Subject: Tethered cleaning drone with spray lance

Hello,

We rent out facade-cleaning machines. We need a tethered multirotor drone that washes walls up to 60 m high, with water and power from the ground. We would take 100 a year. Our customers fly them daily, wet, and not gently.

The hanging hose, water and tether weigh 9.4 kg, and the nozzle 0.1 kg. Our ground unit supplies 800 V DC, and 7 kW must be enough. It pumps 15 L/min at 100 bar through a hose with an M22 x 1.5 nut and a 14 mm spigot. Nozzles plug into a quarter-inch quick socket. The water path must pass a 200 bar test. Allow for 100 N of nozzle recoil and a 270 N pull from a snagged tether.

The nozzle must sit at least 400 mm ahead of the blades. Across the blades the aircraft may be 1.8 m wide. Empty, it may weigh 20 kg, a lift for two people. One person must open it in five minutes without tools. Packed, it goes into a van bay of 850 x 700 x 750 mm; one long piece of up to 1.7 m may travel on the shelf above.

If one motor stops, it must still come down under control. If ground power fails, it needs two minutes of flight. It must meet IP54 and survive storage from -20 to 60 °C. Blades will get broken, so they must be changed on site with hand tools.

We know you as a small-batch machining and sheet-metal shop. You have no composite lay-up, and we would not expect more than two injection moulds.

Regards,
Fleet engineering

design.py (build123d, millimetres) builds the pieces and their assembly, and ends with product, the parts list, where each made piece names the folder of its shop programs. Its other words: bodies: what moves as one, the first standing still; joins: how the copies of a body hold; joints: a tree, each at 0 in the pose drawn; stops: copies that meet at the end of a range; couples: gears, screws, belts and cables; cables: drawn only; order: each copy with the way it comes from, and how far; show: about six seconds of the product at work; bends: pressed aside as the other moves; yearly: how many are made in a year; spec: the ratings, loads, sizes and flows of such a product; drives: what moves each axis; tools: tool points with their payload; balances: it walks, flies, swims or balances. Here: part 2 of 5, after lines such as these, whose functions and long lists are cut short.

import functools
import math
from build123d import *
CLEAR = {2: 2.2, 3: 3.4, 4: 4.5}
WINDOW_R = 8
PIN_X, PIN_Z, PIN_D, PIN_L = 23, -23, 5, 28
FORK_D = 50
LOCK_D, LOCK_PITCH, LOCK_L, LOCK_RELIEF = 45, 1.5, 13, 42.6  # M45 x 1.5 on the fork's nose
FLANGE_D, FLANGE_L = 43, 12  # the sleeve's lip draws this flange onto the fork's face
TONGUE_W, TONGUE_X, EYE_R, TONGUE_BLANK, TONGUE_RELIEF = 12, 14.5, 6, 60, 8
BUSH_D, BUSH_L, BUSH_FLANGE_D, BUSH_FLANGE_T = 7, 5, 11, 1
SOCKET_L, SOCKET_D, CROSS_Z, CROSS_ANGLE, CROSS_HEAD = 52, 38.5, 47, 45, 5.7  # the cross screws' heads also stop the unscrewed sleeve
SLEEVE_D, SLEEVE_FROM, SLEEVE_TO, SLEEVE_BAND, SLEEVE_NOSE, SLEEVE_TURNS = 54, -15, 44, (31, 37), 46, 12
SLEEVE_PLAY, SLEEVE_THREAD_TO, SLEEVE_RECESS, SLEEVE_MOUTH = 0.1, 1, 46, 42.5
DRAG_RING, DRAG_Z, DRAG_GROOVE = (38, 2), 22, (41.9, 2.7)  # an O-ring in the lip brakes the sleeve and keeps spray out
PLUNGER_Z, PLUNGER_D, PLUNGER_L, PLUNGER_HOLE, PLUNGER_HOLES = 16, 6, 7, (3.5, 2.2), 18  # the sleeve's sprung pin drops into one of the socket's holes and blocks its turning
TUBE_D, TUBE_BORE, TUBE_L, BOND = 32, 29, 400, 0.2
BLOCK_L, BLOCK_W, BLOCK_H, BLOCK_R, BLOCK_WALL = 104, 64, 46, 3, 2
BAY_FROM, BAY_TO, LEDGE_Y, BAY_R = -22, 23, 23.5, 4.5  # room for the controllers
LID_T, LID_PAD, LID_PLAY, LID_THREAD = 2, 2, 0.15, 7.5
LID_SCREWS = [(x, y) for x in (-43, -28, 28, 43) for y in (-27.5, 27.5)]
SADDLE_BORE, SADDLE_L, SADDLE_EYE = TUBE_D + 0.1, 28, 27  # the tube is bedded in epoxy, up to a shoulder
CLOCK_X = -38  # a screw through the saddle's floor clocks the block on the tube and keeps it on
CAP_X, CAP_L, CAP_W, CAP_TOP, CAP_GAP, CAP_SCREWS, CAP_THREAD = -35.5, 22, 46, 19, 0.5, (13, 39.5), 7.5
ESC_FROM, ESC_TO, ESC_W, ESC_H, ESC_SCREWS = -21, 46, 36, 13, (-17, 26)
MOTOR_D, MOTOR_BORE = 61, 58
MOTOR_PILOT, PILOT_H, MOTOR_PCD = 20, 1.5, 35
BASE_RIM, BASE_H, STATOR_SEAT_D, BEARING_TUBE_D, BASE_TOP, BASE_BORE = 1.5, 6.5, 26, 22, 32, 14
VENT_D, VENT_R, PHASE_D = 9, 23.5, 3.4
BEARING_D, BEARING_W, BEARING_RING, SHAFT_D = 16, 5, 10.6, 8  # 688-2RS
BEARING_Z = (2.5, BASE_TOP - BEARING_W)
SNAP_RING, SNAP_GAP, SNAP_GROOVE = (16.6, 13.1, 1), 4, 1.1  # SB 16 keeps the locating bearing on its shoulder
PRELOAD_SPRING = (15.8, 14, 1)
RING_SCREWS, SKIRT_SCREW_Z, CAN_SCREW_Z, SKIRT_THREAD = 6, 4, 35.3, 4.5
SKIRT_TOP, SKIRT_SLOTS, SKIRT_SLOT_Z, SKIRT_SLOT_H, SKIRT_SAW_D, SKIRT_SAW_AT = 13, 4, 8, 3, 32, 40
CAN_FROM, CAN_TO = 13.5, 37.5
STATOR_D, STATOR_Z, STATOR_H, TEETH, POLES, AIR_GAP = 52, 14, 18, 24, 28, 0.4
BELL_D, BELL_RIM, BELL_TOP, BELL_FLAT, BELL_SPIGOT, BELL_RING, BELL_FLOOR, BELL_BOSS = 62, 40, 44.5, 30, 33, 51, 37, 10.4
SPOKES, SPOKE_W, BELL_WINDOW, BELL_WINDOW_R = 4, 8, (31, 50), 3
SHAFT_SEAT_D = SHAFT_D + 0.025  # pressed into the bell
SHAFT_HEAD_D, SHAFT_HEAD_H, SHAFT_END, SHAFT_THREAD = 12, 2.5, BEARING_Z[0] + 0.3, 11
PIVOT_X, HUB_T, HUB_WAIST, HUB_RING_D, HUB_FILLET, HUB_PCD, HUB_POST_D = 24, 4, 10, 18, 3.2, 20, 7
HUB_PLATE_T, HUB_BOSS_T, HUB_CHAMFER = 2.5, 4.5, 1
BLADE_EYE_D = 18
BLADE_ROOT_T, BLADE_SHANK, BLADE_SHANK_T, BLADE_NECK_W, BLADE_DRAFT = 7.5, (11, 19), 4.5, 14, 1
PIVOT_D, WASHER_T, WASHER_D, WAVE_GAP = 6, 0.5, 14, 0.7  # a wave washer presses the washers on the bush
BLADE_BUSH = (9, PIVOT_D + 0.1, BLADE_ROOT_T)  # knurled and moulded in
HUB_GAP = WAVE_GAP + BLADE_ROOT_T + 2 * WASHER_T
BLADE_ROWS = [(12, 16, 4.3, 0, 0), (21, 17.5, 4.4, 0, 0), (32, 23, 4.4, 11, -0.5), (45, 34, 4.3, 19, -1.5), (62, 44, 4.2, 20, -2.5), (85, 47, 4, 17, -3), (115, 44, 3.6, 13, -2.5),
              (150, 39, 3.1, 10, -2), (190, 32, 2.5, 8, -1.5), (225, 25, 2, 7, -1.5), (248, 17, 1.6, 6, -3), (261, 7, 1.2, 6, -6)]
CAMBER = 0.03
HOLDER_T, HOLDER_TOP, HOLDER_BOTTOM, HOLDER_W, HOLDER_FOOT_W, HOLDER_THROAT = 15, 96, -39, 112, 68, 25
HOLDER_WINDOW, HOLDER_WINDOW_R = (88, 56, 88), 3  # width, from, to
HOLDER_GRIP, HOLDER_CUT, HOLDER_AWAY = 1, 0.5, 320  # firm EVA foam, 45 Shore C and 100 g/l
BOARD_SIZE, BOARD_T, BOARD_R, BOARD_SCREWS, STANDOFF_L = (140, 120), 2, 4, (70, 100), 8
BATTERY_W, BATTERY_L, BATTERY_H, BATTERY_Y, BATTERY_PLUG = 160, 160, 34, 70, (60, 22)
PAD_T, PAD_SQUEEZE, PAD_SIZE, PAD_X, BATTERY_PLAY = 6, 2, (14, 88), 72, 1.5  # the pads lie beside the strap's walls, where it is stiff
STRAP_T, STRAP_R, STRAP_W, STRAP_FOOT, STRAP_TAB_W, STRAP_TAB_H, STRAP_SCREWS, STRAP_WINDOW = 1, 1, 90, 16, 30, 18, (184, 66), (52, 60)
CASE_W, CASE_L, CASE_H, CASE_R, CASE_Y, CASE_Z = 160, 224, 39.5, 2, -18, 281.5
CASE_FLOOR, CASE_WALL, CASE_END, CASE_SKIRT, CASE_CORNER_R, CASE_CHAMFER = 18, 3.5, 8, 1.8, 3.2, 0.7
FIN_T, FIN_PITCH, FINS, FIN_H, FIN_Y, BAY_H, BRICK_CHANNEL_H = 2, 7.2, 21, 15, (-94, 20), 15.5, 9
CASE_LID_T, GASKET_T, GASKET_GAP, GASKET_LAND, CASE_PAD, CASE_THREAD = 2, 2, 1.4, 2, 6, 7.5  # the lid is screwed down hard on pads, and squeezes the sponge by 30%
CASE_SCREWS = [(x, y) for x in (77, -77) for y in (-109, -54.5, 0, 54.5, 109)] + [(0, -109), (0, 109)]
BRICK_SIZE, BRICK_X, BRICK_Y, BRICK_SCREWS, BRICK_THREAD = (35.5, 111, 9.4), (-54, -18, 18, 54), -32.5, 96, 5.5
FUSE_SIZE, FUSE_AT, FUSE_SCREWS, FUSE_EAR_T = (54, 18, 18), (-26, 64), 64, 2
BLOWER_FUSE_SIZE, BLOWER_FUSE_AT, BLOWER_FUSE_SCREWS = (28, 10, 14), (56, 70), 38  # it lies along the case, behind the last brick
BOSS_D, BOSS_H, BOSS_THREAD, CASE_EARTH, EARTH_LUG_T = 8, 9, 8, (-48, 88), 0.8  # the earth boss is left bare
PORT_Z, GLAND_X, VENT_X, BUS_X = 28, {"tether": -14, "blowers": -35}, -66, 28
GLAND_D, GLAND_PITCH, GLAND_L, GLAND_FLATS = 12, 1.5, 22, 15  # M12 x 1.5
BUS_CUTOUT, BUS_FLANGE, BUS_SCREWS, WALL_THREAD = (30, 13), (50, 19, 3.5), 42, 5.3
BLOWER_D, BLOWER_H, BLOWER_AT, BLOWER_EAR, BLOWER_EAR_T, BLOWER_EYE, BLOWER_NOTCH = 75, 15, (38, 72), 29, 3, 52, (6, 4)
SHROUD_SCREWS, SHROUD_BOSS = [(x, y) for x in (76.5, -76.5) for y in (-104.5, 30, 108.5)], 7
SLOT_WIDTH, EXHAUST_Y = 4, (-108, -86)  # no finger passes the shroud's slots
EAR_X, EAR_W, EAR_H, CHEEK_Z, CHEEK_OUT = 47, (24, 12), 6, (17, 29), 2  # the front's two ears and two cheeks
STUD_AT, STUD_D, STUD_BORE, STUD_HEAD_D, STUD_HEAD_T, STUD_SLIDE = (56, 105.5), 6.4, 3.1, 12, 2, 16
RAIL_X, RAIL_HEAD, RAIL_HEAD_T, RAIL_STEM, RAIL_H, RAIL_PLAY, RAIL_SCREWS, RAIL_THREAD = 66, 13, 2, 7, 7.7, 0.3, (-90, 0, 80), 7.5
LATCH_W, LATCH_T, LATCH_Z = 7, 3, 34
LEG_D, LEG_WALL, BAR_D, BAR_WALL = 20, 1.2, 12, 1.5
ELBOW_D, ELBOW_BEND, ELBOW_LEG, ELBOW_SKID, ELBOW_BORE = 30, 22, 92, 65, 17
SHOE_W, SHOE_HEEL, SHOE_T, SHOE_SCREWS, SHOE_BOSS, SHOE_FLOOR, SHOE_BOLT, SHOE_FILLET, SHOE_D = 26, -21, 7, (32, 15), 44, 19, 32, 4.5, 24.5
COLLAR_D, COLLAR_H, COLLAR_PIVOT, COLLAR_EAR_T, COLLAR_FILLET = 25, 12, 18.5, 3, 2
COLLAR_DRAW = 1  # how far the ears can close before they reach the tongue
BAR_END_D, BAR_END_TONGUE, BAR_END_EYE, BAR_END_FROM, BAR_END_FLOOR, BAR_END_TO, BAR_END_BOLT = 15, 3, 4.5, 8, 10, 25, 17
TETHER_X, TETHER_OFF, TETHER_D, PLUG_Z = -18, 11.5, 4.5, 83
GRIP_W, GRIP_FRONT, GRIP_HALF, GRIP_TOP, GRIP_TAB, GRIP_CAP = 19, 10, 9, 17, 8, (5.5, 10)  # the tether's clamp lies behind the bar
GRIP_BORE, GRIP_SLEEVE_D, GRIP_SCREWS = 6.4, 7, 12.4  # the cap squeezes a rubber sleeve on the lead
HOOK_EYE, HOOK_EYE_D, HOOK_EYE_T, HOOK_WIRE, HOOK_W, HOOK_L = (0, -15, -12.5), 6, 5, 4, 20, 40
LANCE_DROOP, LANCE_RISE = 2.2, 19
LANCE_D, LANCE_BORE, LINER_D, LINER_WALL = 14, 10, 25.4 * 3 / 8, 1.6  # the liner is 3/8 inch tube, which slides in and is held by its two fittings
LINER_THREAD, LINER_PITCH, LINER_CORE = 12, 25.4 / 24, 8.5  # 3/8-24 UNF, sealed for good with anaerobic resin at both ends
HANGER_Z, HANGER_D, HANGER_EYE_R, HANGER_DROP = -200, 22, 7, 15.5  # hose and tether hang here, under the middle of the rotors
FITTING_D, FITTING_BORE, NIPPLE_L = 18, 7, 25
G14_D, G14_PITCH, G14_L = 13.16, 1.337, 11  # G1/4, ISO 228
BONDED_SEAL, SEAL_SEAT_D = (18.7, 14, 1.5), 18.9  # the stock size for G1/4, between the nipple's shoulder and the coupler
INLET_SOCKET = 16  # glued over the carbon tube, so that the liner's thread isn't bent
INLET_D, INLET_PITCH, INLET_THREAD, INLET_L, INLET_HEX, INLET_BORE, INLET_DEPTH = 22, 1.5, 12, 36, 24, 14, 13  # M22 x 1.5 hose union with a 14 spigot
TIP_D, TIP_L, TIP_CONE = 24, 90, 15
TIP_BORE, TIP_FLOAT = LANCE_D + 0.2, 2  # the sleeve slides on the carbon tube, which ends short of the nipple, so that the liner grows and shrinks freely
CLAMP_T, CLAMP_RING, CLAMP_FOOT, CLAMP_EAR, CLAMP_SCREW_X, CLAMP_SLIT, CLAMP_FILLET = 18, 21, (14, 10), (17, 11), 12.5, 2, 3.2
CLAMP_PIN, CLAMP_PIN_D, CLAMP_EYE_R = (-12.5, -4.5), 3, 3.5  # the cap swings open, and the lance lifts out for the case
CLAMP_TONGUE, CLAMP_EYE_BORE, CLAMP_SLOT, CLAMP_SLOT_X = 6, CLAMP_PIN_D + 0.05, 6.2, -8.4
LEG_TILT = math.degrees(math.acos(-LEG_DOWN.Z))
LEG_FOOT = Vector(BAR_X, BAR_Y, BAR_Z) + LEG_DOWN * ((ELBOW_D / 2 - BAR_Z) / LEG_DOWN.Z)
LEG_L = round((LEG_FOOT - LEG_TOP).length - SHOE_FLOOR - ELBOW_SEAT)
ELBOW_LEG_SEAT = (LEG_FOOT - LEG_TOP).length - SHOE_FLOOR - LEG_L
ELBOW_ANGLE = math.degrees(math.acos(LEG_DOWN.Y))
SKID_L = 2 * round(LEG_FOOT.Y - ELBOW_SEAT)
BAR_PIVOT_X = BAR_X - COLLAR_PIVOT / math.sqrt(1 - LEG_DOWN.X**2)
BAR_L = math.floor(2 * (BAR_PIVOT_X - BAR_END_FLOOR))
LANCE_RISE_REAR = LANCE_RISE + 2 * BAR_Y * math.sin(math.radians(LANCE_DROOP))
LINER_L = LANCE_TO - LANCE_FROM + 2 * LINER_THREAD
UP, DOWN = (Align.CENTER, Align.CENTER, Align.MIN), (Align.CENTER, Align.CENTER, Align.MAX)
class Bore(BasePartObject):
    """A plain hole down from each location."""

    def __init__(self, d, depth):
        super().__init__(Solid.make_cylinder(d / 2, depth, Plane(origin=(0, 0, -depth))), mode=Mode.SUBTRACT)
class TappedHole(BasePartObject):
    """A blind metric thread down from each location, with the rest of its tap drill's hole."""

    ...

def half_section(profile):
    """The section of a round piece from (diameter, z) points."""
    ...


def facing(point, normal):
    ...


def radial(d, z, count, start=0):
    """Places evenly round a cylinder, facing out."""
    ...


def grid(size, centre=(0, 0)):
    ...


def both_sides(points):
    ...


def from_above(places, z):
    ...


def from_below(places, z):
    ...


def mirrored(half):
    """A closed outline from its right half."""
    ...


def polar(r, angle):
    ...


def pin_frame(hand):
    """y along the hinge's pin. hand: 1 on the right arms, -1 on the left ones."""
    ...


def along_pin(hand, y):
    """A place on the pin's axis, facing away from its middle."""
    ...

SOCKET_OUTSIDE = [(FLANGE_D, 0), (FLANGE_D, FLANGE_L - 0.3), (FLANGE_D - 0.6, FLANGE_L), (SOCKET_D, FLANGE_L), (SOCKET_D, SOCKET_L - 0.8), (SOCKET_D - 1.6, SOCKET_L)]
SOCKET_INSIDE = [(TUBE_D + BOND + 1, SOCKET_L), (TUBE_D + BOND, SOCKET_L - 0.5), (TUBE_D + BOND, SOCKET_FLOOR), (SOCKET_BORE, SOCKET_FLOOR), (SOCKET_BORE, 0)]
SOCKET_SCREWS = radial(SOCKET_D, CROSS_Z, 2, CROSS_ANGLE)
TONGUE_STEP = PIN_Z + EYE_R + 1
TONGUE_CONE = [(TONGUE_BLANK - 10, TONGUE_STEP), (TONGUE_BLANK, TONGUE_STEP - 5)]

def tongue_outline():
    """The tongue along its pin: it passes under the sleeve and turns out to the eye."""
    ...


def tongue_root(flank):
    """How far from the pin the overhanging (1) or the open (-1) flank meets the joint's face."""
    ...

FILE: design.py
def hinge_socket(hand):
    outline = pin_frame(hand) * (Plane.XZ * tongue_outline())
    with BuildPart() as socket:
        extrude(outline, TONGUE_W / 2, both=True)
        split(bisect_by=Plane.XY, keep=Keep.BOTTOM)
        revolve(half_section([(FLANGE_D, 0), (FLANGE_D, TONGUE_STEP), *TONGUE_CONE, (TONGUE_BLANK + 10, TONGUE_CONE[1][1]), (TONGUE_BLANK + 10, 0)]), Axis.Z, mode=Mode.SUBTRACT)
        revolve(half_section(SOCKET_OUTSIDE + SOCKET_INSIDE), Axis.Z)
        with Locations(pin_frame(hand) * Pos(0, hand * (TONGUE_W + TONGUE_RELIEF) / 2, tongue_root(1))):  # the cutter's run-out under the overhanging flank
            Box(2 * PIN_X, TONGUE_RELIEF, TONGUE_RELIEF, align=DOWN, mode=Mode.SUBTRACT)
        with Locations(along_pin(hand, TONGUE_W / 2)):
            Bore(BUSH_D, TONGUE_W)
        with Locations(*SOCKET_SCREWS):
            Bore(3, SOCKET_D / 2)
        with Locations(*radial(SOCKET_D, PLUNGER_Z, PLUNGER_HOLES, CROSS_ANGLE)):
            Bore(*PLUNGER_HOLE)
    return socket.part


def make_hinge_socket():
    return hinge_socket(1)


def make_hinge_socket_left():
    return hinge_socket(-1)


SLEEVE_OUTSIDE = [(FORK_D, SLEEVE_FROM), (SLEEVE_D, 0), (SLEEVE_D, SLEEVE_BAND[0]), (SLEEVE_D - 1.2, SLEEVE_BAND[0]), (SLEEVE_D - 1.2, SLEEVE_BAND[1]), (SLEEVE_D - 4, SLEEVE_TO - 3), (SLEEVE_NOSE, SLEEVE_TO)]
SLEEVE_LIP, LIP_TO = SOCKET_D + SLEEVE_PLAY, CROSS_Z - CROSS_HEAD / 2 - SLEEVE_TURNS * LOCK_PITCH
DRAG_SEAT = (DRAG_Z - DRAG_GROOVE[1] / 2, DRAG_Z + DRAG_GROOVE[1] / 2)
SLEEVE_INSIDE = [(SLEEVE_MOUTH + 1, SLEEVE_TO), (SLEEVE_MOUTH, SLEEVE_TO - 0.5), (SLEEVE_MOUTH, LIP_TO), (SLEEVE_LIP, LIP_TO),
                 (SLEEVE_LIP, DRAG_SEAT[1]), (DRAG_GROOVE[0], DRAG_SEAT[1]), (DRAG_GROOVE[0], DRAG_SEAT[0]), (SLEEVE_LIP, DRAG_SEAT[0]),
                 (SLEEVE_LIP, FLANGE_L + 0.5), (SLEEVE_LIP + 1, FLANGE_L), (SLEEVE_RECESS, FLANGE_L), (SLEEVE_RECESS, SLEEVE_THREAD_TO), (LOCK_D, SLEEVE_THREAD_TO), (LOCK_D, SLEEVE_FROM + 0.5), (LOCK_D + 1, SLEEVE_FROM)]
PLUNGER_SEAT = radial(SLEEVE_D, PLUNGER_Z, 1, CROSS_ANGLE + 180)[0]


def make_lock_sleeve():
    """A union nut: it screws onto the fork's nose, and its lip draws the socket's flange against the fork's face."""
    with BuildPart() as sleeve:
        revolve(half_section(SLEEVE_OUTSIDE + SLEEVE_INSIDE), Axis.Z)
        with Locations(PLUNGER_SEAT):
            Bore(PLUNGER_D, SLEEVE_D / 2)
    return sleeve.part


# ================================================================ motor block
def bay_outline(less=0):
    """The controllers' room in plan, between the ledges that take the lids' screws."""
    end, side = BLOCK_L / 2 - BLOCK_WALL - less, BLOCK_W / 2 - BLOCK_WALL - less
    half = [(BAY_FROM + less, side), (BAY_TO - less, side), (BAY_TO - less, LEDGE_Y - less), (end, LEDGE_Y - less)]
    with BuildSketch() as bay:
        Polygon(*half, *[(x, -y) for x, y in reversed(half)], align=None)
        fillet([v for v in bay.vertices() if abs(v.X - half[2][0]) > 1e-6 or abs(v.Y) > LEDGE_Y], BAY_R - less)
        fillet([v for v in bay.vertices() if abs(v.X - half[2][0]) < 1e-6 and abs(v.Y) < LEDGE_Y + 0.1], 1.5 + less)
    return bay.sketch


def cap_room():
    return RectangleRounded(BLOCK_L - 2 * BLOCK_WALL, 2 * LEDGE_Y, BAY_R, mode=Mode.PRIVATE)


CAP_HOLES = grid(CAP_SCREWS, (CAP_X, 0))
CLOCK_SCREW = facing((CLOCK_X, 0, -CAP_TOP), (0, 0, -1))
LID_PLACES = [facing((x, y, s * BLOCK_H / 2), (0, 0, s)) for s in (1, -1) for x, y in LID_SCREWS]


def make_motor_block():
    room = cap_room()
    with BuildPart() as block:
        with BuildSketch():
            RectangleRounded(BLOCK_L, BLOCK_W, BLOCK_R)
            add(bay_outline(), mode=Mode.SUBTRACT)
        extrude(amount=BLOCK_H / 2, both=True)
        with BuildSketch(Plane.XY, Plane.XY.offset(-BLOCK_H / 2 - CAP_TOP)):  # room for the cap above, a relief below
            add(room)
        extrude(amount=BLOCK_H / 2, mode=Mode.SUBTRACT)
        with Locations(facing((-BLOCK_L / 2, 0, 0), (-1, 0, 0))):
            Bore(SADDLE_BORE, SADDLE_L)
            Bore(SADDLE_EYE, BLOCK_L / 2)
        chamfer(block.faces().sort_by(Axis.X)[0].inner_wires()[0].edges(), 0.5)
        with Locations(*LID_PLACES):
            TappedHole(3, LID_THREAD)
        with Locations(*CAP_HOLES):
            TappedHole(3, CAP_THREAD)
        with Locations(CLOCK_SCREW):
            Bore(3, CAP_TOP)
    return block.part


def make_clamp_cap():
    with BuildPart() as cap:
        with BuildSketch(Plane.XY.offset(CAP_GAP)):
            RectangleRounded(CAP_L, CAP_W, 3)
        extrude(amount=CAP_TOP - CAP_GAP)
        with Locations(facing((CAP_L / 2, 0, 0), (1, 0, 0))):
            Bore(TUBE_D, CAP_L)
        with Locations(*[(x, y, CAP_TOP) for x, y in grid(CAP_SCREWS)]):
            Bore(CLEAR[3], CAP_TOP)
    return cap.part


MOTOR_HOLES = [polar(MOTOR_PCD / 2, 45 + 90 * k) for k in range(4)]
SINK_D = 9  # takes the head of ISO 10642 M4


def make_motor_lid():
    """Carries a motor outside and its controller inside; the pad locates it in the block."""
    with BuildPart() as lid:
        with BuildSketch():
            RectangleRounded(BLOCK_L, BLOCK_W, BLOCK_R)
        extrude(amount=-LID_T)
        extrude(Pos(0, 0, -LID_T) * bay_outline(LID_PLAY), LID_PAD, dir=(0, 0, -1))
        with BuildSketch():
            for d, places in ((MOTOR_PILOT, [(0, 0)]), (VENT_D, [(0, VENT_R)]), (CLEAR[3], LID_SCREWS), (3, [(x, 0) for x in ESC_SCREWS])):
                with Locations(*places):
                    Circle(d / 2)
        extrude(amount=-LID_T - LID_PAD, mode=Mode.SUBTRACT)
        with Locations(*[facing((x, y, -LID_T - LID_PAD), (0, 0, -1)) for x, y in MOTOR_HOLES]):
            CounterSinkHole(CLEAR[4] / 2, SINK_D / 2, counter_sink_angle=90)
    return lid.part


# ================================================================ motor
SEAT_D, FLOAT_D, FLOAT_FLOOR = BEARING_D - 0.01, BEARING_D + 0.02, BEARING_Z[1] - PRELOAD_SPRING[2]  # the bearing by the lid locates the shaft, and the other floats
BASE_OUTSIDE = [(MOTOR_PILOT - 0.65, -PILOT_H), (MOTOR_PILOT - 0.05, -PILOT_H + 0.3), (MOTOR_PILOT - 0.05, 0), (MOTOR_D, 0), (MOTOR_D, BASE_RIM), (MOTOR_BORE - 0.05, BASE_RIM), (MOTOR_BORE - 0.05, BASE_H - 0.4),
                (MOTOR_BORE - 0.85, BASE_H), (STATOR_SEAT_D, BASE_H), (STATOR_SEAT_D, STATOR_Z), (BEARING_TUBE_D - 0.05, STATOR_Z), (BEARING_TUBE_D - 0.05, BASE_TOP - 0.5), (BEARING_TUBE_D - 1.05, BASE_TOP)]
SNAP_SEAT = (BEARING_Z[0] - SNAP_GROOVE, BEARING_Z[0])
BASE_INSIDE = [(FLOAT_D + 0.6, BASE_TOP), (FLOAT_D, BASE_TOP - 0.3), (FLOAT_D, FLOAT_FLOOR), (BASE_BORE, FLOAT_FLOOR), (BASE_BORE, BEARING_Z[0] + BEARING_W), (SEAT_D, BEARING_Z[0] + BEARING_W),
               (SEAT_D, SNAP_SEAT[1]), (SNAP_RING[0], SNAP_SEAT[1]), (SNAP_RING[0], SNAP_SEAT[0]), (SEAT_D, SNAP_SEAT[0]), (SEAT_D, -PILOT_H + 0.3), (SEAT_D + 0.6, -PILOT_H)]
VENTS = [polar(VENT_R, 30 + 60 * k) for k in range(RING_SCREWS)]  # one takes the phase leads


def make_motor_base():
    with BuildPart() as base:
        revolve(half_section(BASE_OUTSIDE + BASE_INSIDE), Axis.Z)
        for d, places in ((4, MOTOR_HOLES), (VENT_D, VENTS)):
            with Locations(*[(x, y, BASE_H) for x, y in places]):
                Bore(d, BASE_H)
        with Locations(*radial(MOTOR_BORE, SKIRT_SCREW_Z, RING_SCREWS)):
            TappedHole(2, SKIRT_THREAD)
    return base.part


def make_motor_skirt():
    with BuildPart() as skirt:
        with BuildSketch(Plane.XY.offset(BASE_RIM)):
            Circle(MOTOR_D / 2)
            Circle(MOTOR_BORE / 2, mode=Mode.SUBTRACT)
        extrude(amount=SKIRT_TOP - BASE_RIM)
        with BuildSketch(Plane.XY.offset(SKIRT_SLOT_Z)):
            with PolarLocations(SKIRT_SAW_AT, SKIRT_SLOTS):
                Circle(SKIRT_SAW_D / 2)
        extrude(amount=SKIRT_SLOT_H, mode=Mode.SUBTRACT)
        with Locations(*radial(MOTOR_D, SKIRT_SCREW_Z, RING_SCREWS)):
            Bore(CLEAR[2], 3)
    return skirt.part


def make_rotor_can():
    with BuildPart() as can:
        with BuildSketch(Plane.XY.offset(CAN_FROM)):
            Circle(MOTOR_D / 2)
            Circle(MOTOR_BORE / 2, mode=Mode.SUBTRACT)
        extrude(amount=CAN_TO - CAN_FROM)
        with Locations(*radial(MOTOR_D, CAN_SCREW_Z, RING_SCREWS)):
            Bore(CLEAR[2], 3)
    return can.part


BELL_OUTSIDE = [(BELL_BOSS, BASE_TOP), (BELL_BOSS, BELL_SPIGOT), (MOTOR_BORE - 0.85, BELL_SPIGOT), (MOTOR_BORE - 0.05, BELL_SPIGOT + 0.4), (MOTOR_BORE - 0.05, CAN_TO), (BELL_D, CAN_TO), (BELL_D, BELL_RIM), (BELL_FLAT, BELL_TOP)]
HUB_HOLES = [(HUB_PCD / 2, 0), (-HUB_PCD / 2, 0)]


def make_bell_cap():
    with BuildPart() as bell:
        revolve(half_section([*BELL_OUTSIDE, (SHAFT_D, BELL_TOP), (SHAFT_D, BASE_TOP)]), Axis.Z)
        with BuildSketch(Plane.XY.offset(BELL_SPIGOT)):
            Circle(BELL_RING / 2)
            Circle(BELL_BOSS / 2, mode=Mode.SUBTRACT)
        extrude(amount=BELL_FLOOR - BELL_SPIGOT, mode=Mode.SUBTRACT)
        with BuildSketch(Plane.XY.offset(BELL_FLOOR)) as windows:
            Circle(BELL_WINDOW[1] / 2)
            Circle(BELL_WINDOW[0] / 2, mode=Mode.SUBTRACT)
            with PolarLocations(BELL_D / 4, SPOKES):
                Rectangle(BELL_D / 2, SPOKE_W, mode=Mode.SUBTRACT)
            fillet(windows.vertices(), BELL_WINDOW_R)
        extrude(amount=BELL_TOP - BELL_FLOOR, mode=Mode.SUBTRACT)
        with Locations(*[(x, y, BELL_TOP) for x, y in HUB_HOLES]):
            Bore(3, BELL_TOP - BELL_FLOOR)
        with Locations(*radial(MOTOR_BORE, CAN_SCREW_Z, RING_SCREWS)):
            Bore(2, (MOTOR_BORE - BELL_RING) / 2 + 1)
    return bell.part


SHAFT_OUTSIDE = [(SHAFT_D - 0.6, SHAFT_END), (SHAFT_D, SHAFT_END + 0.5), (SHAFT_D, BASE_TOP), (SHAFT_SEAT_D, BASE_TOP + 0.5), (SHAFT_SEAT_D, BELL_TOP),
                 (SHAFT_HEAD_D - 0.04, BELL_TOP), (SHAFT_HEAD_D - 0.04, BELL_TOP + SHAFT_HEAD_H - 0.5), (SHAFT_HEAD_D - 1.04, BELL_TOP + SHAFT_HEAD_H)]


def make_rotor_shaft():
    """Its head takes the lift off the bell and centres the hub; the end screw clamps the inner rings."""
    with BuildPart() as shaft:
        revolve(half_section([(0, SHAFT_END), *SHAFT_OUTSIDE, (0, BELL_TOP + SHAFT_HEAD_H)]), Axis.Z)
        with Locations(facing((0, 0, SHAFT_END), (0, 0, -1))):
            TappedHole(5, SHAFT_THREAD)
    return shaft.part


def ring(outside, bore, length):
    with BuildPart() as piece:
        with BuildSketch():
            Circle(outside / 2)
            Circle(bore / 2, mode=Mode.SUBTRACT)
        extrude(amount=length)
    return piece.part


BEARING_SPACER = (10, SHAFT_D + 0.2, BEARING_Z[1] - BEARING_Z[0] - BEARING_W)
PIVOT_SLEEVE = (PIVOT_D, 4.1, HUB_GAP)


def make_bearing_spacer():
    return ring(*BEARING_SPACER)


# ================================================================ propeller
PIVOTS = [(PIVOT_X, 0), (-PIVOT_X, 0)]


def hub_outline(ring_d=0):
    """Two round bosses on a narrow waist, with a ring round the shaft's head if it has one."""
    with BuildSketch() as outline:
        Rectangle(2 * PIVOT_X, HUB_WAIST)
        with Locations(*PIVOTS):
            Circle(BLADE_EYE_D / 2)
        if ring_d:
            Circle(ring_d / 2)
        fillet([v for v in outline.vertices() if abs(abs(v.Y) - HUB_WAIST / 2) < 1e-6], HUB_FILLET)
    return outline.sketch


def make_propeller_hub():
    """Two posts carry the top plate; between them and the blades' eyes it is open."""
    outline = hub_outline(HUB_RING_D)
    with BuildPart() as hub:
        extrude(outline, HUB_T)
        chamfer(hub.edges().group_by(Axis.Z)[0], HUB_CHAMFER)
        with Locations(*HUB_HOLES):
            Cylinder(HUB_POST_D / 2, HUB_T + HUB_GAP, align=UP)
        with BuildSketch():
            for d, places in ((SHAFT_HEAD_D, [(0, 0)]), (CLEAR[3], HUB_HOLES), (4, PIVOTS)):
                with Locations(*places):
                    Circle(d / 2)
        extrude(amount=HUB_T + HUB_GAP, mode=Mode.SUBTRACT)
    return hub.part


def make_hub_plate():
    """A thin bridge between the two raised bosses that take the pivot screws."""
    outline = hub_outline()
    with BuildPart() as plate:
        extrude(outline, HUB_PLATE_T)
        with Locations(*PIVOTS):
            Cylinder(BLADE_EYE_D / 2, HUB_BOSS_T, align=UP)
        chamfer(plate.edges().group_by(Axis.Z)[-1], HUB_CHAMFER)
        with Locations(*from_above(PIVOTS, HUB_BOSS_T)):
            Bore(4.1, HUB_BOSS_T)
        with Locations(*from_above(HUB_HOLES, HUB_PLATE_T)):
            Bore(CLEAR[3], HUB_PLATE_T)
    return plate.part


def make_pivot_sleeve():
    return ring(*PIVOT_SLEEVE)


def blade_curve(row, hand, side):
    """The back (side 1) or face (-1) of a section, from trailing to leading edge. hand 1 turns anticlockwise, seen from above."""
    x, chord, thick, angle, sweep = row
    width, rise = polar(chord / 2, angle)
    camber, egg = CAMBER * chord * min(angle / 6, 1), 0.2 * min(angle / 6, 1)
    points = []
    for k in range(9):
        c, s = polar(1, 180 - 22.5 * k)
        points.append(Vector(x, hand * (sweep + width * c), rise * c + camber * s * s + side * thick / 2 * abs(s) ** 0.7 * (1 + egg * c)))
    ends = [Vector(0, hand * 0.25, side * thick / 3), Vector(0, hand * 0.25, -side * thick / 3)]
    return Edge.make_spline(points, ends, parameters=list(range(9)), scale=False)


def blade_root():
    """Eye and shank, with draft from the parting. The shank's straight flank meets the hub's post."""
    (straight, end), r, half = BLADE_SHANK, BLADE_EYE_D / 2, BLADE_SHANK_T / 2
    with BuildPart() as root:
        with BuildSketch():
            Polygon((0, -r), (straight, -r), (end, -BLADE_NECK_W / 2), (end, BLADE_NECK_W / 2), (straight, r), (0, r), align=None)
        extrude(amount=half, taper=BLADE_DRAFT)
        with BuildSketch(Plane.XZ):  # the shank thins toward the aerofoil
            Polygon((straight + 2, half), (end, 1), (end, half), align=None)
        extrude(amount=BLADE_EYE_D, both=True, mode=Mode.SUBTRACT)
        with BuildSketch():
            Circle(r)
        extrude(amount=BLADE_ROOT_T / 2, taper=BLADE_DRAFT)
        mirror(about=Plane.XY)
        Cylinder(BLADE_BUSH[0] / 2, BLADE_ROOT_T, mode=Mode.SUBTRACT)
    return root.part


def make_blade_bush():
    with BuildPart() as bush:
        Cylinder(BLADE_BUSH[0] / 2, BLADE_ROOT_T)
        Cylinder(BLADE_BUSH[1] / 2, BLADE_ROOT_T, mode=Mode.SUBTRACT)
    return bush.part


def make_blade(hand):
    with BuildPart() as blade:
        loft([Face(Wire([blade_curve(row, hand, 1), blade_curve(row, hand, -1)])) for row in BLADE_ROWS])
        add(blade_root())
    return blade.part


def make_blade_ccw():
    return make_blade(1)


def make_blade_cw():
    return make_blade(-1)


def make_blade_holder():
    """Its window shuts the folded blades in. The bar above them is cut beside one post, which bends aside when the holder is pulled off."""
    width, sill, head = HOLDER_WINDOW
    with BuildPart() as holder:
        with BuildSketch() as outline:
            Polygon(*mirrored([(HOLDER_FOOT_W / 2, HOLDER_BOTTOM), (HOLDER_W / 2, sill - 4), (HOLDER_W / 2 - 3, HOLDER_TOP)]), align=None)
            fillet(outline.vertices().group_by(Axis.Y)[0] + outline.vertices().group_by(Axis.Y)[-1], 8)
            with Locations((0, (sill + head) / 2)):
                RectangleRounded(width, head - sill, HOLDER_WINDOW_R, mode=Mode.SUBTRACT)
            with Locations((width / 2 - HOLDER_WINDOW_R, HOLDER_TOP)):
                Rectangle(HOLDER_CUT, head - sill, align=(Align.MAX, Align.CENTER), mode=Mode.SUBTRACT)
            Circle(TUBE_D / 2 - HOLDER_GRIP, mode=Mode.SUBTRACT)
            Polygon((0, -HOLDER_THROAT / 2), (22, -HOLDER_THROAT / 2), (HOLDER_W / 2, -TUBE_D), (HOLDER_W / 2, 20), (22, HOLDER_THROAT / 2), (0, HOLDER_THROAT / 2), align=None, mode=Mode.SUBTRACT)
        extrude(amount=HOLDER_T)
    return holder.part


# ================================================================ converter and battery
BRICK_HOLES = [(x, BRICK_Y + s * BRICK_SCREWS / 2) for x in BRICK_X for s in (-1, 1)]
FUSE_HOLES = [(FUSE_AT[0] + s * FUSE_SCREWS / 2, FUSE_AT[1]) for s in (-1, 1)] + [(BLOWER_FUSE_AT[0], BLOWER_FUSE_AT[1] + s * BLOWER_FUSE_SCREWS / 2) for s in (-1, 1)]
STUD_HOLES = grid((2 * STUD_AT[0], 2 * STUD_AT[1]))
BLOWER_EARS = [(BLOWER_EAR, BLOWER_EAR), (-BLOWER_EAR, -BLOWER_EAR)]
BLOWER_HOLES = [(x + dx, y + dy) for x, y in both_sides([BLOWER_AT]) for dx, dy in BLOWER_EARS]

LATCH_PLACES = [facing((s * RAIL_X, -CASE_L / 2, LATCH_Z), (0, -1, 0)) for s in (1, -1)]


def case_port(x):
    """On the outside of the case's back wall."""
    return Location(Plane(origin=(x, CASE_L / 2, PORT_Z), x_dir=(1, 0, 0), z_dir=(0, 1, 0)))


ROUND_PORTS = [case_port(x) for x in (*GLAND_X.values(), VENT_X)]
BUS_PLACES = [case_port(BUS_X + s * BUS_SCREWS / 2) for s in (1, -1)]


def case_outline():
    return RectangleRounded(CASE_W, CASE_L, CASE_R, mode=Mode.PRIVATE)


def edge_pads(places, width):
    """A pad of that width round each screw, run out past the nearest edges of the case."""
    with BuildSketch() as pads:
        for x, y in places:
            out = [2 * CASE_END * (size / 2 - abs(v) < CASE_END) for v, size in ((x, CASE_W), (y, CASE_L))]
            with Locations((x + math.copysign(out[0] / 2, x), y + math.copysign(out[1] / 2, y))):
                RectangleRounded(width + out[0], width + out[1], 1.5)
    return pads.sketch


def walled_room(width, length, pads):
    """A room in plan between such pads, with the corners that the cutter leaves."""
    with BuildSketch() as room:
        Rectangle(width, length)
        add(pads, mode=Mode.SUBTRACT)
        offset(amount=-CASE_CORNER_R)
        offset(amount=CASE_CORNER_R)
    return room.sketch


def case_room():
    """The sealed room, which passes inside all the lid's screws."""
    return walled_room(CASE_W - 2 * CASE_WALL, CASE_L - 2 * CASE_END, edge_pads(CASE_SCREWS + STUD_HOLES, CASE_PAD + 2 * GASKET_LAND))


def case_duct(*standing):
    """The air's way under the floor: blowers behind, fins in the middle, and the outlet in front."""
    return walled_room(CASE_W - 2 * CASE_SKIRT, CASE_L - 2 * CASE_SKIRT, [edge_pads(SHROUD_SCREWS, SHROUD_BOSS), *standing])


def case_bays():
    """The duct before and behind the fins."""
    return case_duct(Pos(0, sum(FIN_Y) / 2) * Rectangle(CASE_W, FIN_Y[1] - FIN_Y[0], mode=Mode.PRIVATE))


def make_converter_case():
    """A sealed tray over a finned duct. No hole goes through its floor."""
    fins, fin_l, pads = (0, sum(FIN_Y) / 2), FIN_Y[1] - FIN_Y[0], edge_pads(CASE_SCREWS + STUD_HOLES, CASE_PAD)
    outline, room, duct, bays = case_outline(), case_room(), case_duct(), case_bays()
    with BuildPart() as case:
        extrude(outline, CASE_H)
        chamfer(case.edges().group_by(Axis.Z)[0], CASE_CHAMFER)
        extrude(Pos(0, 0, CASE_FLOOR) * room, CASE_H, dir=(0, 0, 1), mode=Mode.SUBTRACT)
        extrude(Pos(0, 0, CASE_H - GASKET_GAP) * (outline - pads), GASKET_GAP, dir=(0, 0, 1), mode=Mode.SUBTRACT)
        extrude(duct, FIN_H, dir=(0, 0, 1), mode=Mode.SUBTRACT)
        extrude(bays, BAY_H, dir=(0, 0, 1), mode=Mode.SUBTRACT)
        with BuildSketch():
            with Locations(fins):
                with GridLocations(FIN_PITCH, 0, FINS, 1):
                    Rectangle(FIN_T, fin_l)
        extrude(amount=FIN_H)
        with BuildSketch(Plane.XY.offset(BRICK_CHANNEL_H)):  # metal for the bricks' blind screws
            with Locations(*[(x, fins[1]) for x in BRICK_X]):
                Rectangle(FIN_PITCH, fin_l)
        extrude(amount=FIN_H - BRICK_CHANNEL_H)
        with Locations(*[(x, y, CASE_FLOOR) for x, y in (*FUSE_HOLES, CASE_EARTH)]):
            Cylinder(BOSS_D / 2, BOSS_H, align=UP)
        with BuildSketch(Plane(case_port(BUS_X))):
            RectangleRounded(*BUS_CUTOUT, CASE_CORNER_R)
        extrude(amount=-CASE_END, mode=Mode.SUBTRACT)
        with Locations((0, CASE_L / 2, 0)):
            Box(BLOWER_NOTCH[0], CASE_END, BLOWER_NOTCH[1], align=UP, mode=Mode.SUBTRACT)
        with Locations(*ROUND_PORTS):
            Bore(GLAND_D, 2 * CASE_END)
        for d, depth, places in ((3, CASE_THREAD, from_above(CASE_SCREWS + STUD_HOLES, CASE_H) + from_below(SHROUD_SCREWS, 0)), (3, BRICK_THREAD, from_above(BRICK_HOLES, CASE_FLOOR)),
                                 (3, BOSS_THREAD, from_above(FUSE_HOLES, CASE_FLOOR + BOSS_H)), (4, BOSS_THREAD, from_above([CASE_EARTH], CASE_FLOOR + BOSS_H)), (3, WALL_THREAD, LATCH_PLACES + BUS_PLACES)):
            with Locations(*places):
                TappedHole(d, depth)
    return case.part


def make_converter_lid():
    outline = case_outline()
    with BuildPart() as lid:
        extrude(outline, CASE_LID_T)
        with Locations(*from_above(CASE_SCREWS + STUD_HOLES, CASE_LID_T)):
            Bore(CLEAR[3], CASE_LID_T)
    return lid.part


def make_converter_gasket():
    face = case_outline() - case_room() - edge_pads(CASE_SCREWS + STUD_HOLES, CASE_PAD + 0.2)
    with BuildPart() as gasket:
        extrude(face, GASKET_T, dir=(0, 0, 1))
    return gasket.part


def shroud_front():
    """The shroud's upright face, from the underside of its bend."""
    top = CASE_H + CASE_LID_T
    with BuildSketch() as front:
        Polygon(*mirrored([(CASE_W / 2, -STRAP_T), (CASE_W / 2, CHEEK_Z[0]), (CASE_W / 2 + CHEEK_OUT, CHEEK_Z[0] + CHEEK_OUT), (CASE_W / 2 + CHEEK_OUT, CHEEK_Z[1] - CHEEK_OUT), (CASE_W / 2, CHEEK_Z[1]), (CASE_W / 2, top),
                           (EAR_X + EAR_W[0] / 2, top), (EAR_X + EAR_W[1] / 2, top + EAR_H), (EAR_X - EAR_W[1] / 2, top + EAR_H), (EAR_X - EAR_W[0] / 2, top)]), align=None)
        fillet(front.vertices().group_by(Axis.Y)[-1], EAR_W[1])
        with Locations((RAIL_X, LATCH_Z), (-RAIL_X, LATCH_Z)):
            Circle(CLEAR[3] / 2, mode=Mode.SUBTRACT)
    return front.sketch


def shroud_openings():
    """Inlets under the blowers, the outlet in front of the fins, and the screws' holes."""
    with BuildSketch() as openings:
        for x, y in both_sides([BLOWER_AT]):
            for k in range(-4, 5):
                across = k * (SLOT_WIDTH + 2)
                with Locations((x + across, y)):
                    SlotOverall(2 * round(math.sqrt(BLOWER_EYE**2 / 4 - across**2)), SLOT_WIDTH, rotation=90)
        with Locations((0, sum(EXHAUST_Y) / 2)):
            with GridLocations(FIN_PITCH, 0, FINS - 1, 1):
                SlotOverall(EXHAUST_Y[1] - EXHAUST_Y[0], SLOT_WIDTH, rotation=90)
        with Locations(*SHROUD_SCREWS, *BLOWER_HOLES):
            Circle(CLEAR[3] / 2)
    return openings.sketch


def make_converter_shroud():
    """Shuts the duct from below, carries the blowers, and is bent up over the case's front."""
    t = STRAP_T / 2
    with BuildPart() as shroud:
        extrude(Plane.YZ * strip_section([(CASE_L / 2, -t), (-CASE_L / 2 - t, -t), (-CASE_L / 2 - t, 2 * CASE_H)]), CASE_W, both=True)
        extrude(Plane.XZ * shroud_front(), CASE_L, both=True, mode=Mode.INTERSECT)
        extrude(shroud_openings(), STRAP_T, dir=(0, 0, -1), mode=Mode.SUBTRACT)
    return shroud.part


STUD_H = RAIL_PLAY + RAIL_HEAD_T + STUD_HEAD_T
STUD_OUTSIDE = [(STUD_D, 0), (STUD_D, STUD_H - STUD_HEAD_T), (STUD_HEAD_D - 0.8, STUD_H - STUD_HEAD_T), (STUD_HEAD_D, STUD_H - STUD_HEAD_T + 0.4), (STUD_HEAD_D, STUD_H)]


def make_converter_stud():
    """Its head rides on a rail."""
    return make_turned([*STUD_OUTSIDE, (STUD_BORE, STUD_H), (STUD_BORE, 0)])


RAIL_L, RAIL_FROM = CASE_L + STRAP_T, CASE_Y - CASE_L / 2 - STRAP_T
RAIL_END = facing((0, 0, -RAIL_H / 2), (0, -1, 0))


def make_converter_rail():
    """Slid back a little, the front studs drop through the notches, and the rear ones off the end."""
    with BuildPart() as rail:
        with BuildSketch(Plane.XZ):
            Rectangle(RAIL_STEM, RAIL_H, align=(Align.CENTER, Align.MAX))
            with Locations((0, -RAIL_H)):
                Rectangle(RAIL_HEAD, RAIL_HEAD_T, align=(Align.CENTER, Align.MIN))
        extrude(amount=-RAIL_L)
        with Locations(*both_sides([(RAIL_X - STUD_AT[0], CASE_Y - STUD_AT[1] + STUD_SLIDE - RAIL_FROM)])):
            Bore(STUD_HEAD_D + 2 * RAIL_PLAY, RAIL_H)
        with Locations(*[(0, y - RAIL_FROM, 0) for y in RAIL_SCREWS]):
            Bore(3, RAIL_H)
        with Locations(RAIL_END):
            TappedHole(3, RAIL_THREAD)
    return rail.part


STRAP_H = 2 * (PAD_T - PAD_SQUEEZE) + BATTERY_H + STRAP_T
STRAP_HALF, STRAP_REACH = BATTERY_W / 2 + STRAP_T + BATTERY_PLAY, BATTERY_L / 2 + STRAP_T + BATTERY_PLAY
STRAP_WINDOWS = [(STRAP_WINDOW[0] / 2 + 10, 0), (-STRAP_WINDOW[0] / 2 - 10, 0)]


def strip_section(path):
    """Sheet bent along a line through the middle of its thickness."""
    with BuildSketch() as section:
        with BuildLine():
            FilletPolyline(*path, radius=STRAP_R + STRAP_T / 2)
        trace(line_width=STRAP_T)
    return section.sketch


def make_battery_strap():
    """Presses the battery between its pads; the tabs hold it fore and aft."""
    t = STRAP_T / 2
    with BuildPart() as strap:
        extrude(Plane.XZ * strip_section(mirrored([(STRAP_HALF + STRAP_FOOT, t), (STRAP_HALF - t, t), (STRAP_HALF - t, STRAP_H - t)])), STRAP_W / 2, both=True)
        extrude(Plane.YZ * strip_section(mirrored([(STRAP_REACH - t, STRAP_H - STRAP_TAB_H), (STRAP_REACH - t, STRAP_H - t)])), STRAP_TAB_W / 2, both=True)
        with BuildSketch():
            with Locations(*grid(STRAP_SCREWS)):
                Circle(CLEAR[3] / 2)
            with Locations(*STRAP_WINDOWS):
                RectangleRounded(*STRAP_WINDOW, WINDOW_R)
        extrude(amount=STRAP_H, mode=Mode.SUBTRACT)
    return strap.part


def make_battery_pad():
    with BuildPart() as pad:
        with BuildSketch():
            RectangleRounded(*PAD_SIZE, 2)
        extrude(amount=PAD_T)
    return pad.part


def make_power_board():
    with BuildPart() as board:
        with BuildSketch():
            RectangleRounded(*BOARD_SIZE, BOARD_R)
            with Locations(*grid(BOARD_SCREWS)):
                Circle(1.6, mode=Mode.SUBTRACT)
        extrude(amount=BOARD_T)
    return board.part


# ================================================================ landing gear
SHOE_AXIS = Rot(0, 180 - LEG_TILT, 0)  # z runs down the leg
SHOE_CROSS = SHOE_AXIS * facing((0, SHOE_W / 2, SHOE_BOLT), (0, 1, 0))
LEG_BOLT = facing((0, LEG_D / 2, SHOE_BOLT - SHOE_FLOOR), (0, 1, 0))


def shoe_flank():
    along, across = Vector(polar(1, LEG_TILT - 90)), Vector(polar(SHOE_W / 2, LEG_TILT))
    roots = [side + along * ((SHOE_T + side.Y) / -along.Y) for side in (across, -across)]
    with BuildSketch() as flank:
        Polygon((SHOE_HEEL, 0), (roots[0].X, 0), roots[0], along * SHOE_BOSS + across, along * SHOE_BOSS - across, roots[1], (SHOE_HEEL, -SHOE_T), align=None)
        fillet([v for v in flank.vertices() if abs(v.Y + SHOE_T) < 1e-6 and v.X > SHOE_HEEL + 1], SHOE_FILLET)
    return flank.sketch


def make_leg_socket():
    """z = 0 lies on the bottom plate, and the leg leans toward +x."""
    with BuildPart() as shoe:
        extrude(Plane.XZ * shoe_flank(), SHOE_W / 2, both=True)
        with BuildSketch(Plane(SHOE_AXIS * Pos(0, 0, SHOE_FLOOR + SHOE_FILLET))):
            Circle(SHOE_W)
            Circle(SHOE_D / 2, mode=Mode.SUBTRACT)
        extrude(amount=SHOE_BOSS, mode=Mode.SUBTRACT)
        with Locations(SHOE_AXIS * Pos(0, 0, SHOE_BOSS)):
            Bore(LEG_D + 0.1, SHOE_BOSS - SHOE_FLOOR)
        with Locations(SHOE_CROSS):
            Bore(4.1, SHOE_W)
        with Locations(*grid(SHOE_SCREWS)[:2]):
            Bore(4, SHOE_T)
        with Locations(*grid(SHOE_SCREWS)[2:]):
            TappedHole(4, SHOE_T + 0.5)
    return shoe.part


def make_leg():
    with BuildPart() as leg:
        add(ring(LEG_D, LEG_D - 2 * LEG_WALL, LEG_L))
        with Locations(LEG_BOLT):
            Bore(4.1, LEG_D)
    return leg.part


def make_skid():
    return ring(LEG_D, LEG_D - 2 * LEG_WALL, SKID_L)


def make_elbow():
    """The corner lies at the origin, the skid along x."""
    leg, skid = Vector(polar(1, ELBOW_ANGLE)), Vector(1, 0)
    with BuildPart() as elbow:
        with BuildLine() as path:
            FilletPolyline(skid * ELBOW_SKID, (0, 0), leg * ELBOW_LEG, radius=ELBOW_BEND)
        with BuildSketch(Plane.YZ.offset(ELBOW_SKID)):
            Circle(ELBOW_D / 2)
            Circle(ELBOW_BORE / 2, mode=Mode.SUBTRACT)
        sweep(path=path.wire())
        for along, length, seat in ((leg, ELBOW_LEG, ELBOW_LEG_SEAT), (skid, ELBOW_SKID, LEG_FOOT.Y - SKID_L / 2)):
            with Locations(facing(along * length, along)):
                Bore(LEG_D + 0.3, length - seat)
            mouth = [e for e in elbow.edges().filter_by(GeomType.CIRCLE) if (e.arc_center - along * length).length < 0.01]
            chamfer(mouth, 0.8)
    return elbow.part


COLLAR_BORE, COLLAR_SLIT, COLLAR_HOLE = LEG_D + 0.04, BAR_END_TONGUE + COLLAR_DRAW, facing((COLLAR_PIVOT, COLLAR_D / 2, 0), (0, 1, 0))


def make_leg_collar():
    """z along the leg. One screw draws the ring onto the leg and pins the bar end's tongue between the ears."""
    with BuildPart() as collar:
        with BuildSketch() as plan:
            Circle(COLLAR_D / 2)
            Rectangle(COLLAR_PIVOT + BAR_END_EYE, COLLAR_SLIT + 2 * COLLAR_EAR_T, align=(Align.MIN, Align.CENTER))
            fillet([v for v in plan.vertices() if 0 < v.X < COLLAR_D / 2 and abs(v.Y) > 1], COLLAR_FILLET)
            Circle(COLLAR_BORE / 2, mode=Mode.SUBTRACT)
            Rectangle(COLLAR_D, COLLAR_SLIT, align=(Align.MIN, Align.CENTER), mode=Mode.SUBTRACT)
        extrude(amount=COLLAR_H / 2, both=True)
        with Locations(COLLAR_HOLE):
            Bore(3.1, COLLAR_D)
    return collar.part


BAR_END_HOLES = [facing((0, BAR_END_D / 2, z), (0, 1, 0)) for z in (0, BAR_END_BOLT)]
BAR_BOLTS = [facing((0, BAR_D / 2, s * (BAR_PIVOT_X - BAR_END_BOLT)), (0, 1, 0)) for s in (1, -1)]
BAR_END_OUTSIDE = [(2 * BAR_END_EYE - 3, -BAR_END_EYE), (2 * BAR_END_EYE + 1, 2 - BAR_END_EYE), (2 * BAR_END_EYE + 1, BAR_END_FROM - 2.5), (BAR_END_D, BAR_END_FROM), (BAR_END_D, BAR_END_TO - 0.5), (BAR_END_D - 1, BAR_END_TO)]


def make_bar_end():
    """z along the crossbar from the pivot."""
    with BuildPart() as end:
        revolve(half_section([(0, -BAR_END_EYE), *BAR_END_OUTSIDE, (0, BAR_END_TO)]), Axis.Z)
        with Locations(*[(0, s * (BAR_END_TONGUE + BAR_END_D) / 2, BAR_END_FROM) for s in (1, -1)]):
            Box(BAR_END_D, BAR_END_D, BAR_END_D, align=(Align.CENTER, Align.CENTER, Align.MAX), mode=Mode.SUBTRACT)
        with Locations((0, 0, BAR_END_TO)):
            Bore(BAR_D + 0.1, BAR_END_TO - BAR_END_FLOOR)
        with Locations(*BAR_END_HOLES):
            Bore(3.1, BAR_END_D)
    return end.part


def make_crossbar():
    """z along the bar from its middle."""
    with BuildPart() as bar:
        with Locations((0, 0, -BAR_L / 2)):
            add(ring(BAR_D, BAR_D - 2 * BAR_WALL, BAR_L))
        with Locations(*BAR_BOLTS):
            Bore(3.1, BAR_D)
    return bar.part


GRIP_Y = GRIP_TOP - GRIP_CAP[1] / 2
GRIP_BAR, GRIP_GRUB = Pos(0, 0, GRIP_W / 2), facing((-GRIP_FRONT, 0, 0), (-1, 0, 0))
GRIP_EYE = Pos(HOOK_EYE) * facing((HOOK_EYE_T / 2, 0, 0), (1, 0, 0))
GRIP_LEAD = facing((TETHER_OFF, GRIP_TOP, 0), (0, 1, 0))
GRIP_PLACES = [facing((TETHER_OFF, GRIP_Y, s * GRIP_SCREWS / 2), (1, 0, 0)) for s in (1, -1)]
GRIP_BOTTOM = HOOK_EYE[1] - HOOK_EYE_D


def make_tether_clamp():
    """z along the crossbar, x rearward. The lead runs down a groove in its back, and the hook hangs in the lug under it."""
    with BuildPart() as clamp:
        with BuildSketch():
            Polygon((-GRIP_FRONT, -GRIP_HALF), (TETHER_OFF, -GRIP_HALF), (TETHER_OFF, GRIP_TOP), (TETHER_OFF - GRIP_TAB, GRIP_TOP), (TETHER_OFF - GRIP_TAB, GRIP_HALF), (-GRIP_FRONT, GRIP_HALF), align=None)
        extrude(amount=GRIP_W / 2, both=True)
        with Locations((0, GRIP_BOTTOM, HOOK_EYE[2] - HOOK_EYE_D)):
            Box(HOOK_EYE_T, -GRIP_HALF - GRIP_BOTTOM, 4 * HOOK_EYE_D, align=(Align.CENTER, Align.MIN, Align.MIN))
        for place, d, depth in ((GRIP_BAR, CLAMP_BAR_BORE, GRIP_W), (GRIP_GRUB, 4, GRIP_FRONT), (GRIP_EYE, HOOK_EYE_D, HOOK_EYE_T), (GRIP_LEAD, GRIP_BORE, GRIP_TOP + GRIP_HALF), *[(p, 3, GRIP_TAB) for p in GRIP_PLACES]):
            with Locations(place):
                Bore(d, depth)
    return clamp.part


def make_tether_cap():
    """Screwed down on the clamp, it squeezes the rubber sleeve on the lead."""
    with BuildPart() as cap:
        with Locations((TETHER_OFF, GRIP_Y, 0)):
            Box(*GRIP_CAP, GRIP_W, align=(Align.MIN, Align.CENTER, Align.CENTER))
        with Locations(GRIP_LEAD):
            Bore(GRIP_BORE, GRIP_CAP[1])
        with Locations(*[p * Pos(0, 0, GRIP_CAP[0]) for p in GRIP_PLACES]):
            Bore(CLEAR[3], GRIP_CAP[0])
    return cap.part


# ================================================================ lance
CLAMP_BORE, CLAMP_BAR_BORE = LANCE_D + 0.04, BAR_D + 0.05
CLAMP_BAR, CLAMP_GRUB = facing((CLAMP_FOOT[0] / 2 + 1, 0, 0), (1, 0, 0)), facing((0, -CLAMP_FOOT[1], 0), (0, -1, 0))


def clamp_knob(rise):
    return facing((CLAMP_SCREW_X, rise + CLAMP_EAR[1] / 2, 0), (0, 1, 0))


def clamp_outline(rise):
    """Foot and saddle, with the hinge's eye on one side and the screw's ear on the other."""
    face, waist, (px, py) = rise - CLAMP_SLIT / 2, rise - CLAMP_RING / 2 - 1, (CLAMP_PIN[0], rise + CLAMP_PIN[1])
    foot, (ex, ey) = CLAMP_FOOT[0] / 2, polar(CLAMP_EYE_R, 240)
    with BuildSketch() as outline:
        Polygon((-foot, -CLAMP_FOOT[1]), (foot, -CLAMP_FOOT[1]), (foot, waist), (CLAMP_EAR[0], rise - CLAMP_EAR[1] / 2), (CLAMP_EAR[0], face), (px, face), (px + ex, py + ey), (-foot, waist), align=None)
        fillet([v for v in outline.vertices() if abs(v.Y - waist) < 1e-6], CLAMP_FILLET)
        with Locations((px, py)):
            Circle(CLAMP_EYE_R)
        with Locations((0, rise)):
            Circle(CLAMP_BORE / 2, mode=Mode.SUBTRACT)
    return outline.sketch


def lance_clamp(rise):
    """z along the lance, y up from the crossbar, which passes along x and is held by a set screw."""
    with BuildPart() as clamp:
        extrude(clamp_outline(rise), CLAMP_T / 2, both=True)
        with Locations((CLAMP_SLOT_X, rise, 0)):
            Box(CLAMP_RING, 2 * CLAMP_RING, CLAMP_SLOT, align=(Align.MAX, Align.CENTER, Align.CENTER), mode=Mode.SUBTRACT)
        for place, d, depth in ((CLAMP_BAR, CLAMP_BAR_BORE, CLAMP_FOOT[0] + 2), (CLAMP_GRUB, 4, CLAMP_FOOT[1]), (clamp_knob(rise), 4, CLAMP_EAR[1] + 6), (Pos(CLAMP_PIN[0], rise + CLAMP_PIN[1], CLAMP_T / 2), CLAMP_PIN_D - 0.02, CLAMP_T)):
            with Locations(place):
                Bore(d, depth)
    return clamp.part


def make_lance_cap():
    """From the lance's axis. Its tongue swings on the clamp's pin, and the thumb screw draws its ear down."""
    face, flank, pin = CLAMP_SLIT / 2, CLAMP_PIN[0] + CLAMP_EYE_R, Vector(CLAMP_PIN)
    back = math.degrees(math.atan2(pin.Y, pin.X) - math.acos((CLAMP_RING / 2 - CLAMP_EYE_R) / pin.length))  # the tongue's back is tangent to eye and ring
    with BuildPart() as cap:
        with BuildSketch() as arch:
            Circle(CLAMP_RING / 2)
            Rectangle(*CLAMP_EAR, align=(Align.MIN, Align.CENTER))
            fillet([v for v in arch.vertices() if 0 < v.X < CLAMP_EAR[0] - 1 and v.Y > 1], CLAMP_FILLET)
            with Locations((0, face)):
                Rectangle(3 * CLAMP_RING, CLAMP_RING, align=(Align.CENTER, Align.MAX), mode=Mode.SUBTRACT)
        extrude(amount=CLAMP_T / 2, both=True)
        with BuildSketch() as tongue:
            Polygon(pin + Vector(polar(CLAMP_EYE_R, back)), (flank, pin.Y), (flank, -face), (flank + CLAMP_SLIT, face), polar(CLAMP_RING / 2, back), align=None)
            fillet([v for v in tongue.vertices() if abs(v.Y + face) < 1e-6], CLAMP_FILLET)
            with Locations(CLAMP_PIN):
                Circle(CLAMP_EYE_R)
                Circle(CLAMP_EYE_BORE / 2, mode=Mode.SUBTRACT)
        extrude(amount=CLAMP_TONGUE / 2, both=True)
        Cylinder(CLAMP_BORE / 2, CLAMP_T, mode=Mode.SUBTRACT)
        with Locations(clamp_knob(0) * Pos(0, 0, 1)):
            Bore(CLEAR[4], CLAMP_EAR[1])
    return cap.part


def make_lance_clamp_front():
    return lance_clamp(LANCE_RISE)


def make_lance_clamp_rear():
    return lance_clamp(LANCE_RISE_REAR)


def make_hose_hanger():
    """Glued on the lance, with the hook's eye under it."""
    slope = math.degrees(math.asin((HANGER_D / 2 - HANGER_EYE_R) / HANGER_DROP))
    (ax, ay), (bx, by) = polar(HANGER_D / 2, -slope), polar(HANGER_EYE_R, -slope)
    with BuildPart() as hanger:
        with BuildSketch():
            Polygon(*mirrored([(bx, by - HANGER_DROP), (ax, ay)]), align=None)
            Circle(HANGER_D / 2)
            Circle((LANCE_D + BOND) / 2, mode=Mode.SUBTRACT)
            with Locations((0, -HANGER_DROP)):
                Circle(HANGER_EYE_R)
                Circle(HOOK_EYE_D / 2, mode=Mode.SUBTRACT)
        extrude(amount=HOOK_EYE_T)
    return hanger.part


def make_lance_liner():
    return ring(LINER_D, LINER_D - 2 * LINER_WALL, LINER_L)


LINER_SEAT = LINER_THREAD + 1.5
NIPPLE_OUTSIDE = [(FITTING_D - 1, 0), (FITTING_D, 0.5), (FITTING_D, NIPPLE_L), (G14_D - 2, NIPPLE_L), (G14_D - 2, NIPPLE_L + 2), (G14_D, NIPPLE_L + 2), (G14_D, NIPPLE_L + G14_L - 1), (G14_D - 2, NIPPLE_L + G14_L)]
NIPPLE_FLATS, NIPPLE_FLAT_L = 15, 8
LINER_SOCKET = [(FITTING_BORE, LINER_SEAT + 2.5), (LINER_CORE, LINER_SEAT + 2), (LINER_CORE, LINER_SEAT), (LINER_D, LINER_SEAT), (LINER_D, 0)]  # the thread that takes the liner's end, and the rest of its tap drill's hole


def make_outlet_nipple():
    """The flats lie at the liner's end, and leave the seal its whole shoulder."""
    with BuildPart() as nipple:
        revolve(half_section([*NIPPLE_OUTSIDE, (FITTING_BORE, NIPPLE_L + G14_L), *LINER_SOCKET]), Axis.Z)
        with Locations(*[(s * (NIPPLE_FLATS + FITTING_D) / 2, 0, 0) for s in (1, -1)]):
            Box(FITTING_D, FITTING_D, NIPPLE_FLAT_L, align=UP, mode=Mode.SUBTRACT)
    return nipple.part


INLET_NECK, INLET_HEX_Z = INLET_D - 2.4, (12, INLET_L - INLET_THREAD - 3)
INLET_OUTSIDE = [(FITTING_D - 1, -INLET_SOCKET), (FITTING_D, 0.5 - INLET_SOCKET), (FITTING_D, INLET_HEX_Z[0]), (INLET_HEX + 3, INLET_HEX_Z[0]), (INLET_HEX + 3, INLET_HEX_Z[1]), (INLET_NECK, INLET_HEX_Z[1]),
                 (INLET_NECK, INLET_L - INLET_THREAD), (INLET_D, INLET_L - INLET_THREAD), (INLET_D, INLET_L - 1), (INLET_D - 2, INLET_L)]
INLET_TUBE_SEAT = [(LANCE_D + BOND, 0), (LANCE_D + BOND, 0.4 - INLET_SOCKET), (LANCE_D + BOND + 0.8, -INLET_SOCKET)]
INLET_INSIDE = [(INLET_BORE + 1.2, INLET_L), (INLET_BORE, INLET_L - 1.5), (INLET_BORE, INLET_L - INLET_DEPTH), (FITTING_BORE, INLET_L - INLET_DEPTH)]


def make_inlet_union():
    with BuildPart() as union:
        revolve(half_section([*INLET_OUTSIDE, *INLET_INSIDE, *LINER_SOCKET, *INLET_TUBE_SEAT]), Axis.Z)
        with BuildSketch():
            RegularPolygon(INLET_HEX / 2, 6, major_radius=False)
        extrude(amount=INLET_L, both=True, mode=Mode.INTERSECT)
    return union.part


TIP_OUTSIDE = [(LANCE_D + 2, -TIP_L), (TIP_D, TIP_CONE - TIP_L), (TIP_D, -1), (TIP_D - 2, 0)]
TIP_DEPTH = NIPPLE_L + BONDED_SEAL[2] - 0.5  # it centres the seal, and stays clear of the coupler
TIP_INSIDE = [(SEAL_SEAT_D, 0), (SEAL_SEAT_D, -BONDED_SEAL[2]), (FITTING_D + BOND, -BONDED_SEAL[2]), (FITTING_D + BOND, -TIP_DEPTH), (TIP_BORE, -TIP_DEPTH), (TIP_BORE, -TIP_L)]


def make_tip_sleeve():
    """Glued on the nipple, it guides it on the carbon tube. Silicone grease fills the sliding seat and keeps spray out."""
    with BuildPart() as sleeve:
        revolve(half_section(TIP_OUTSIDE + TIP_INSIDE), Axis.Z)
    return sleeve.part
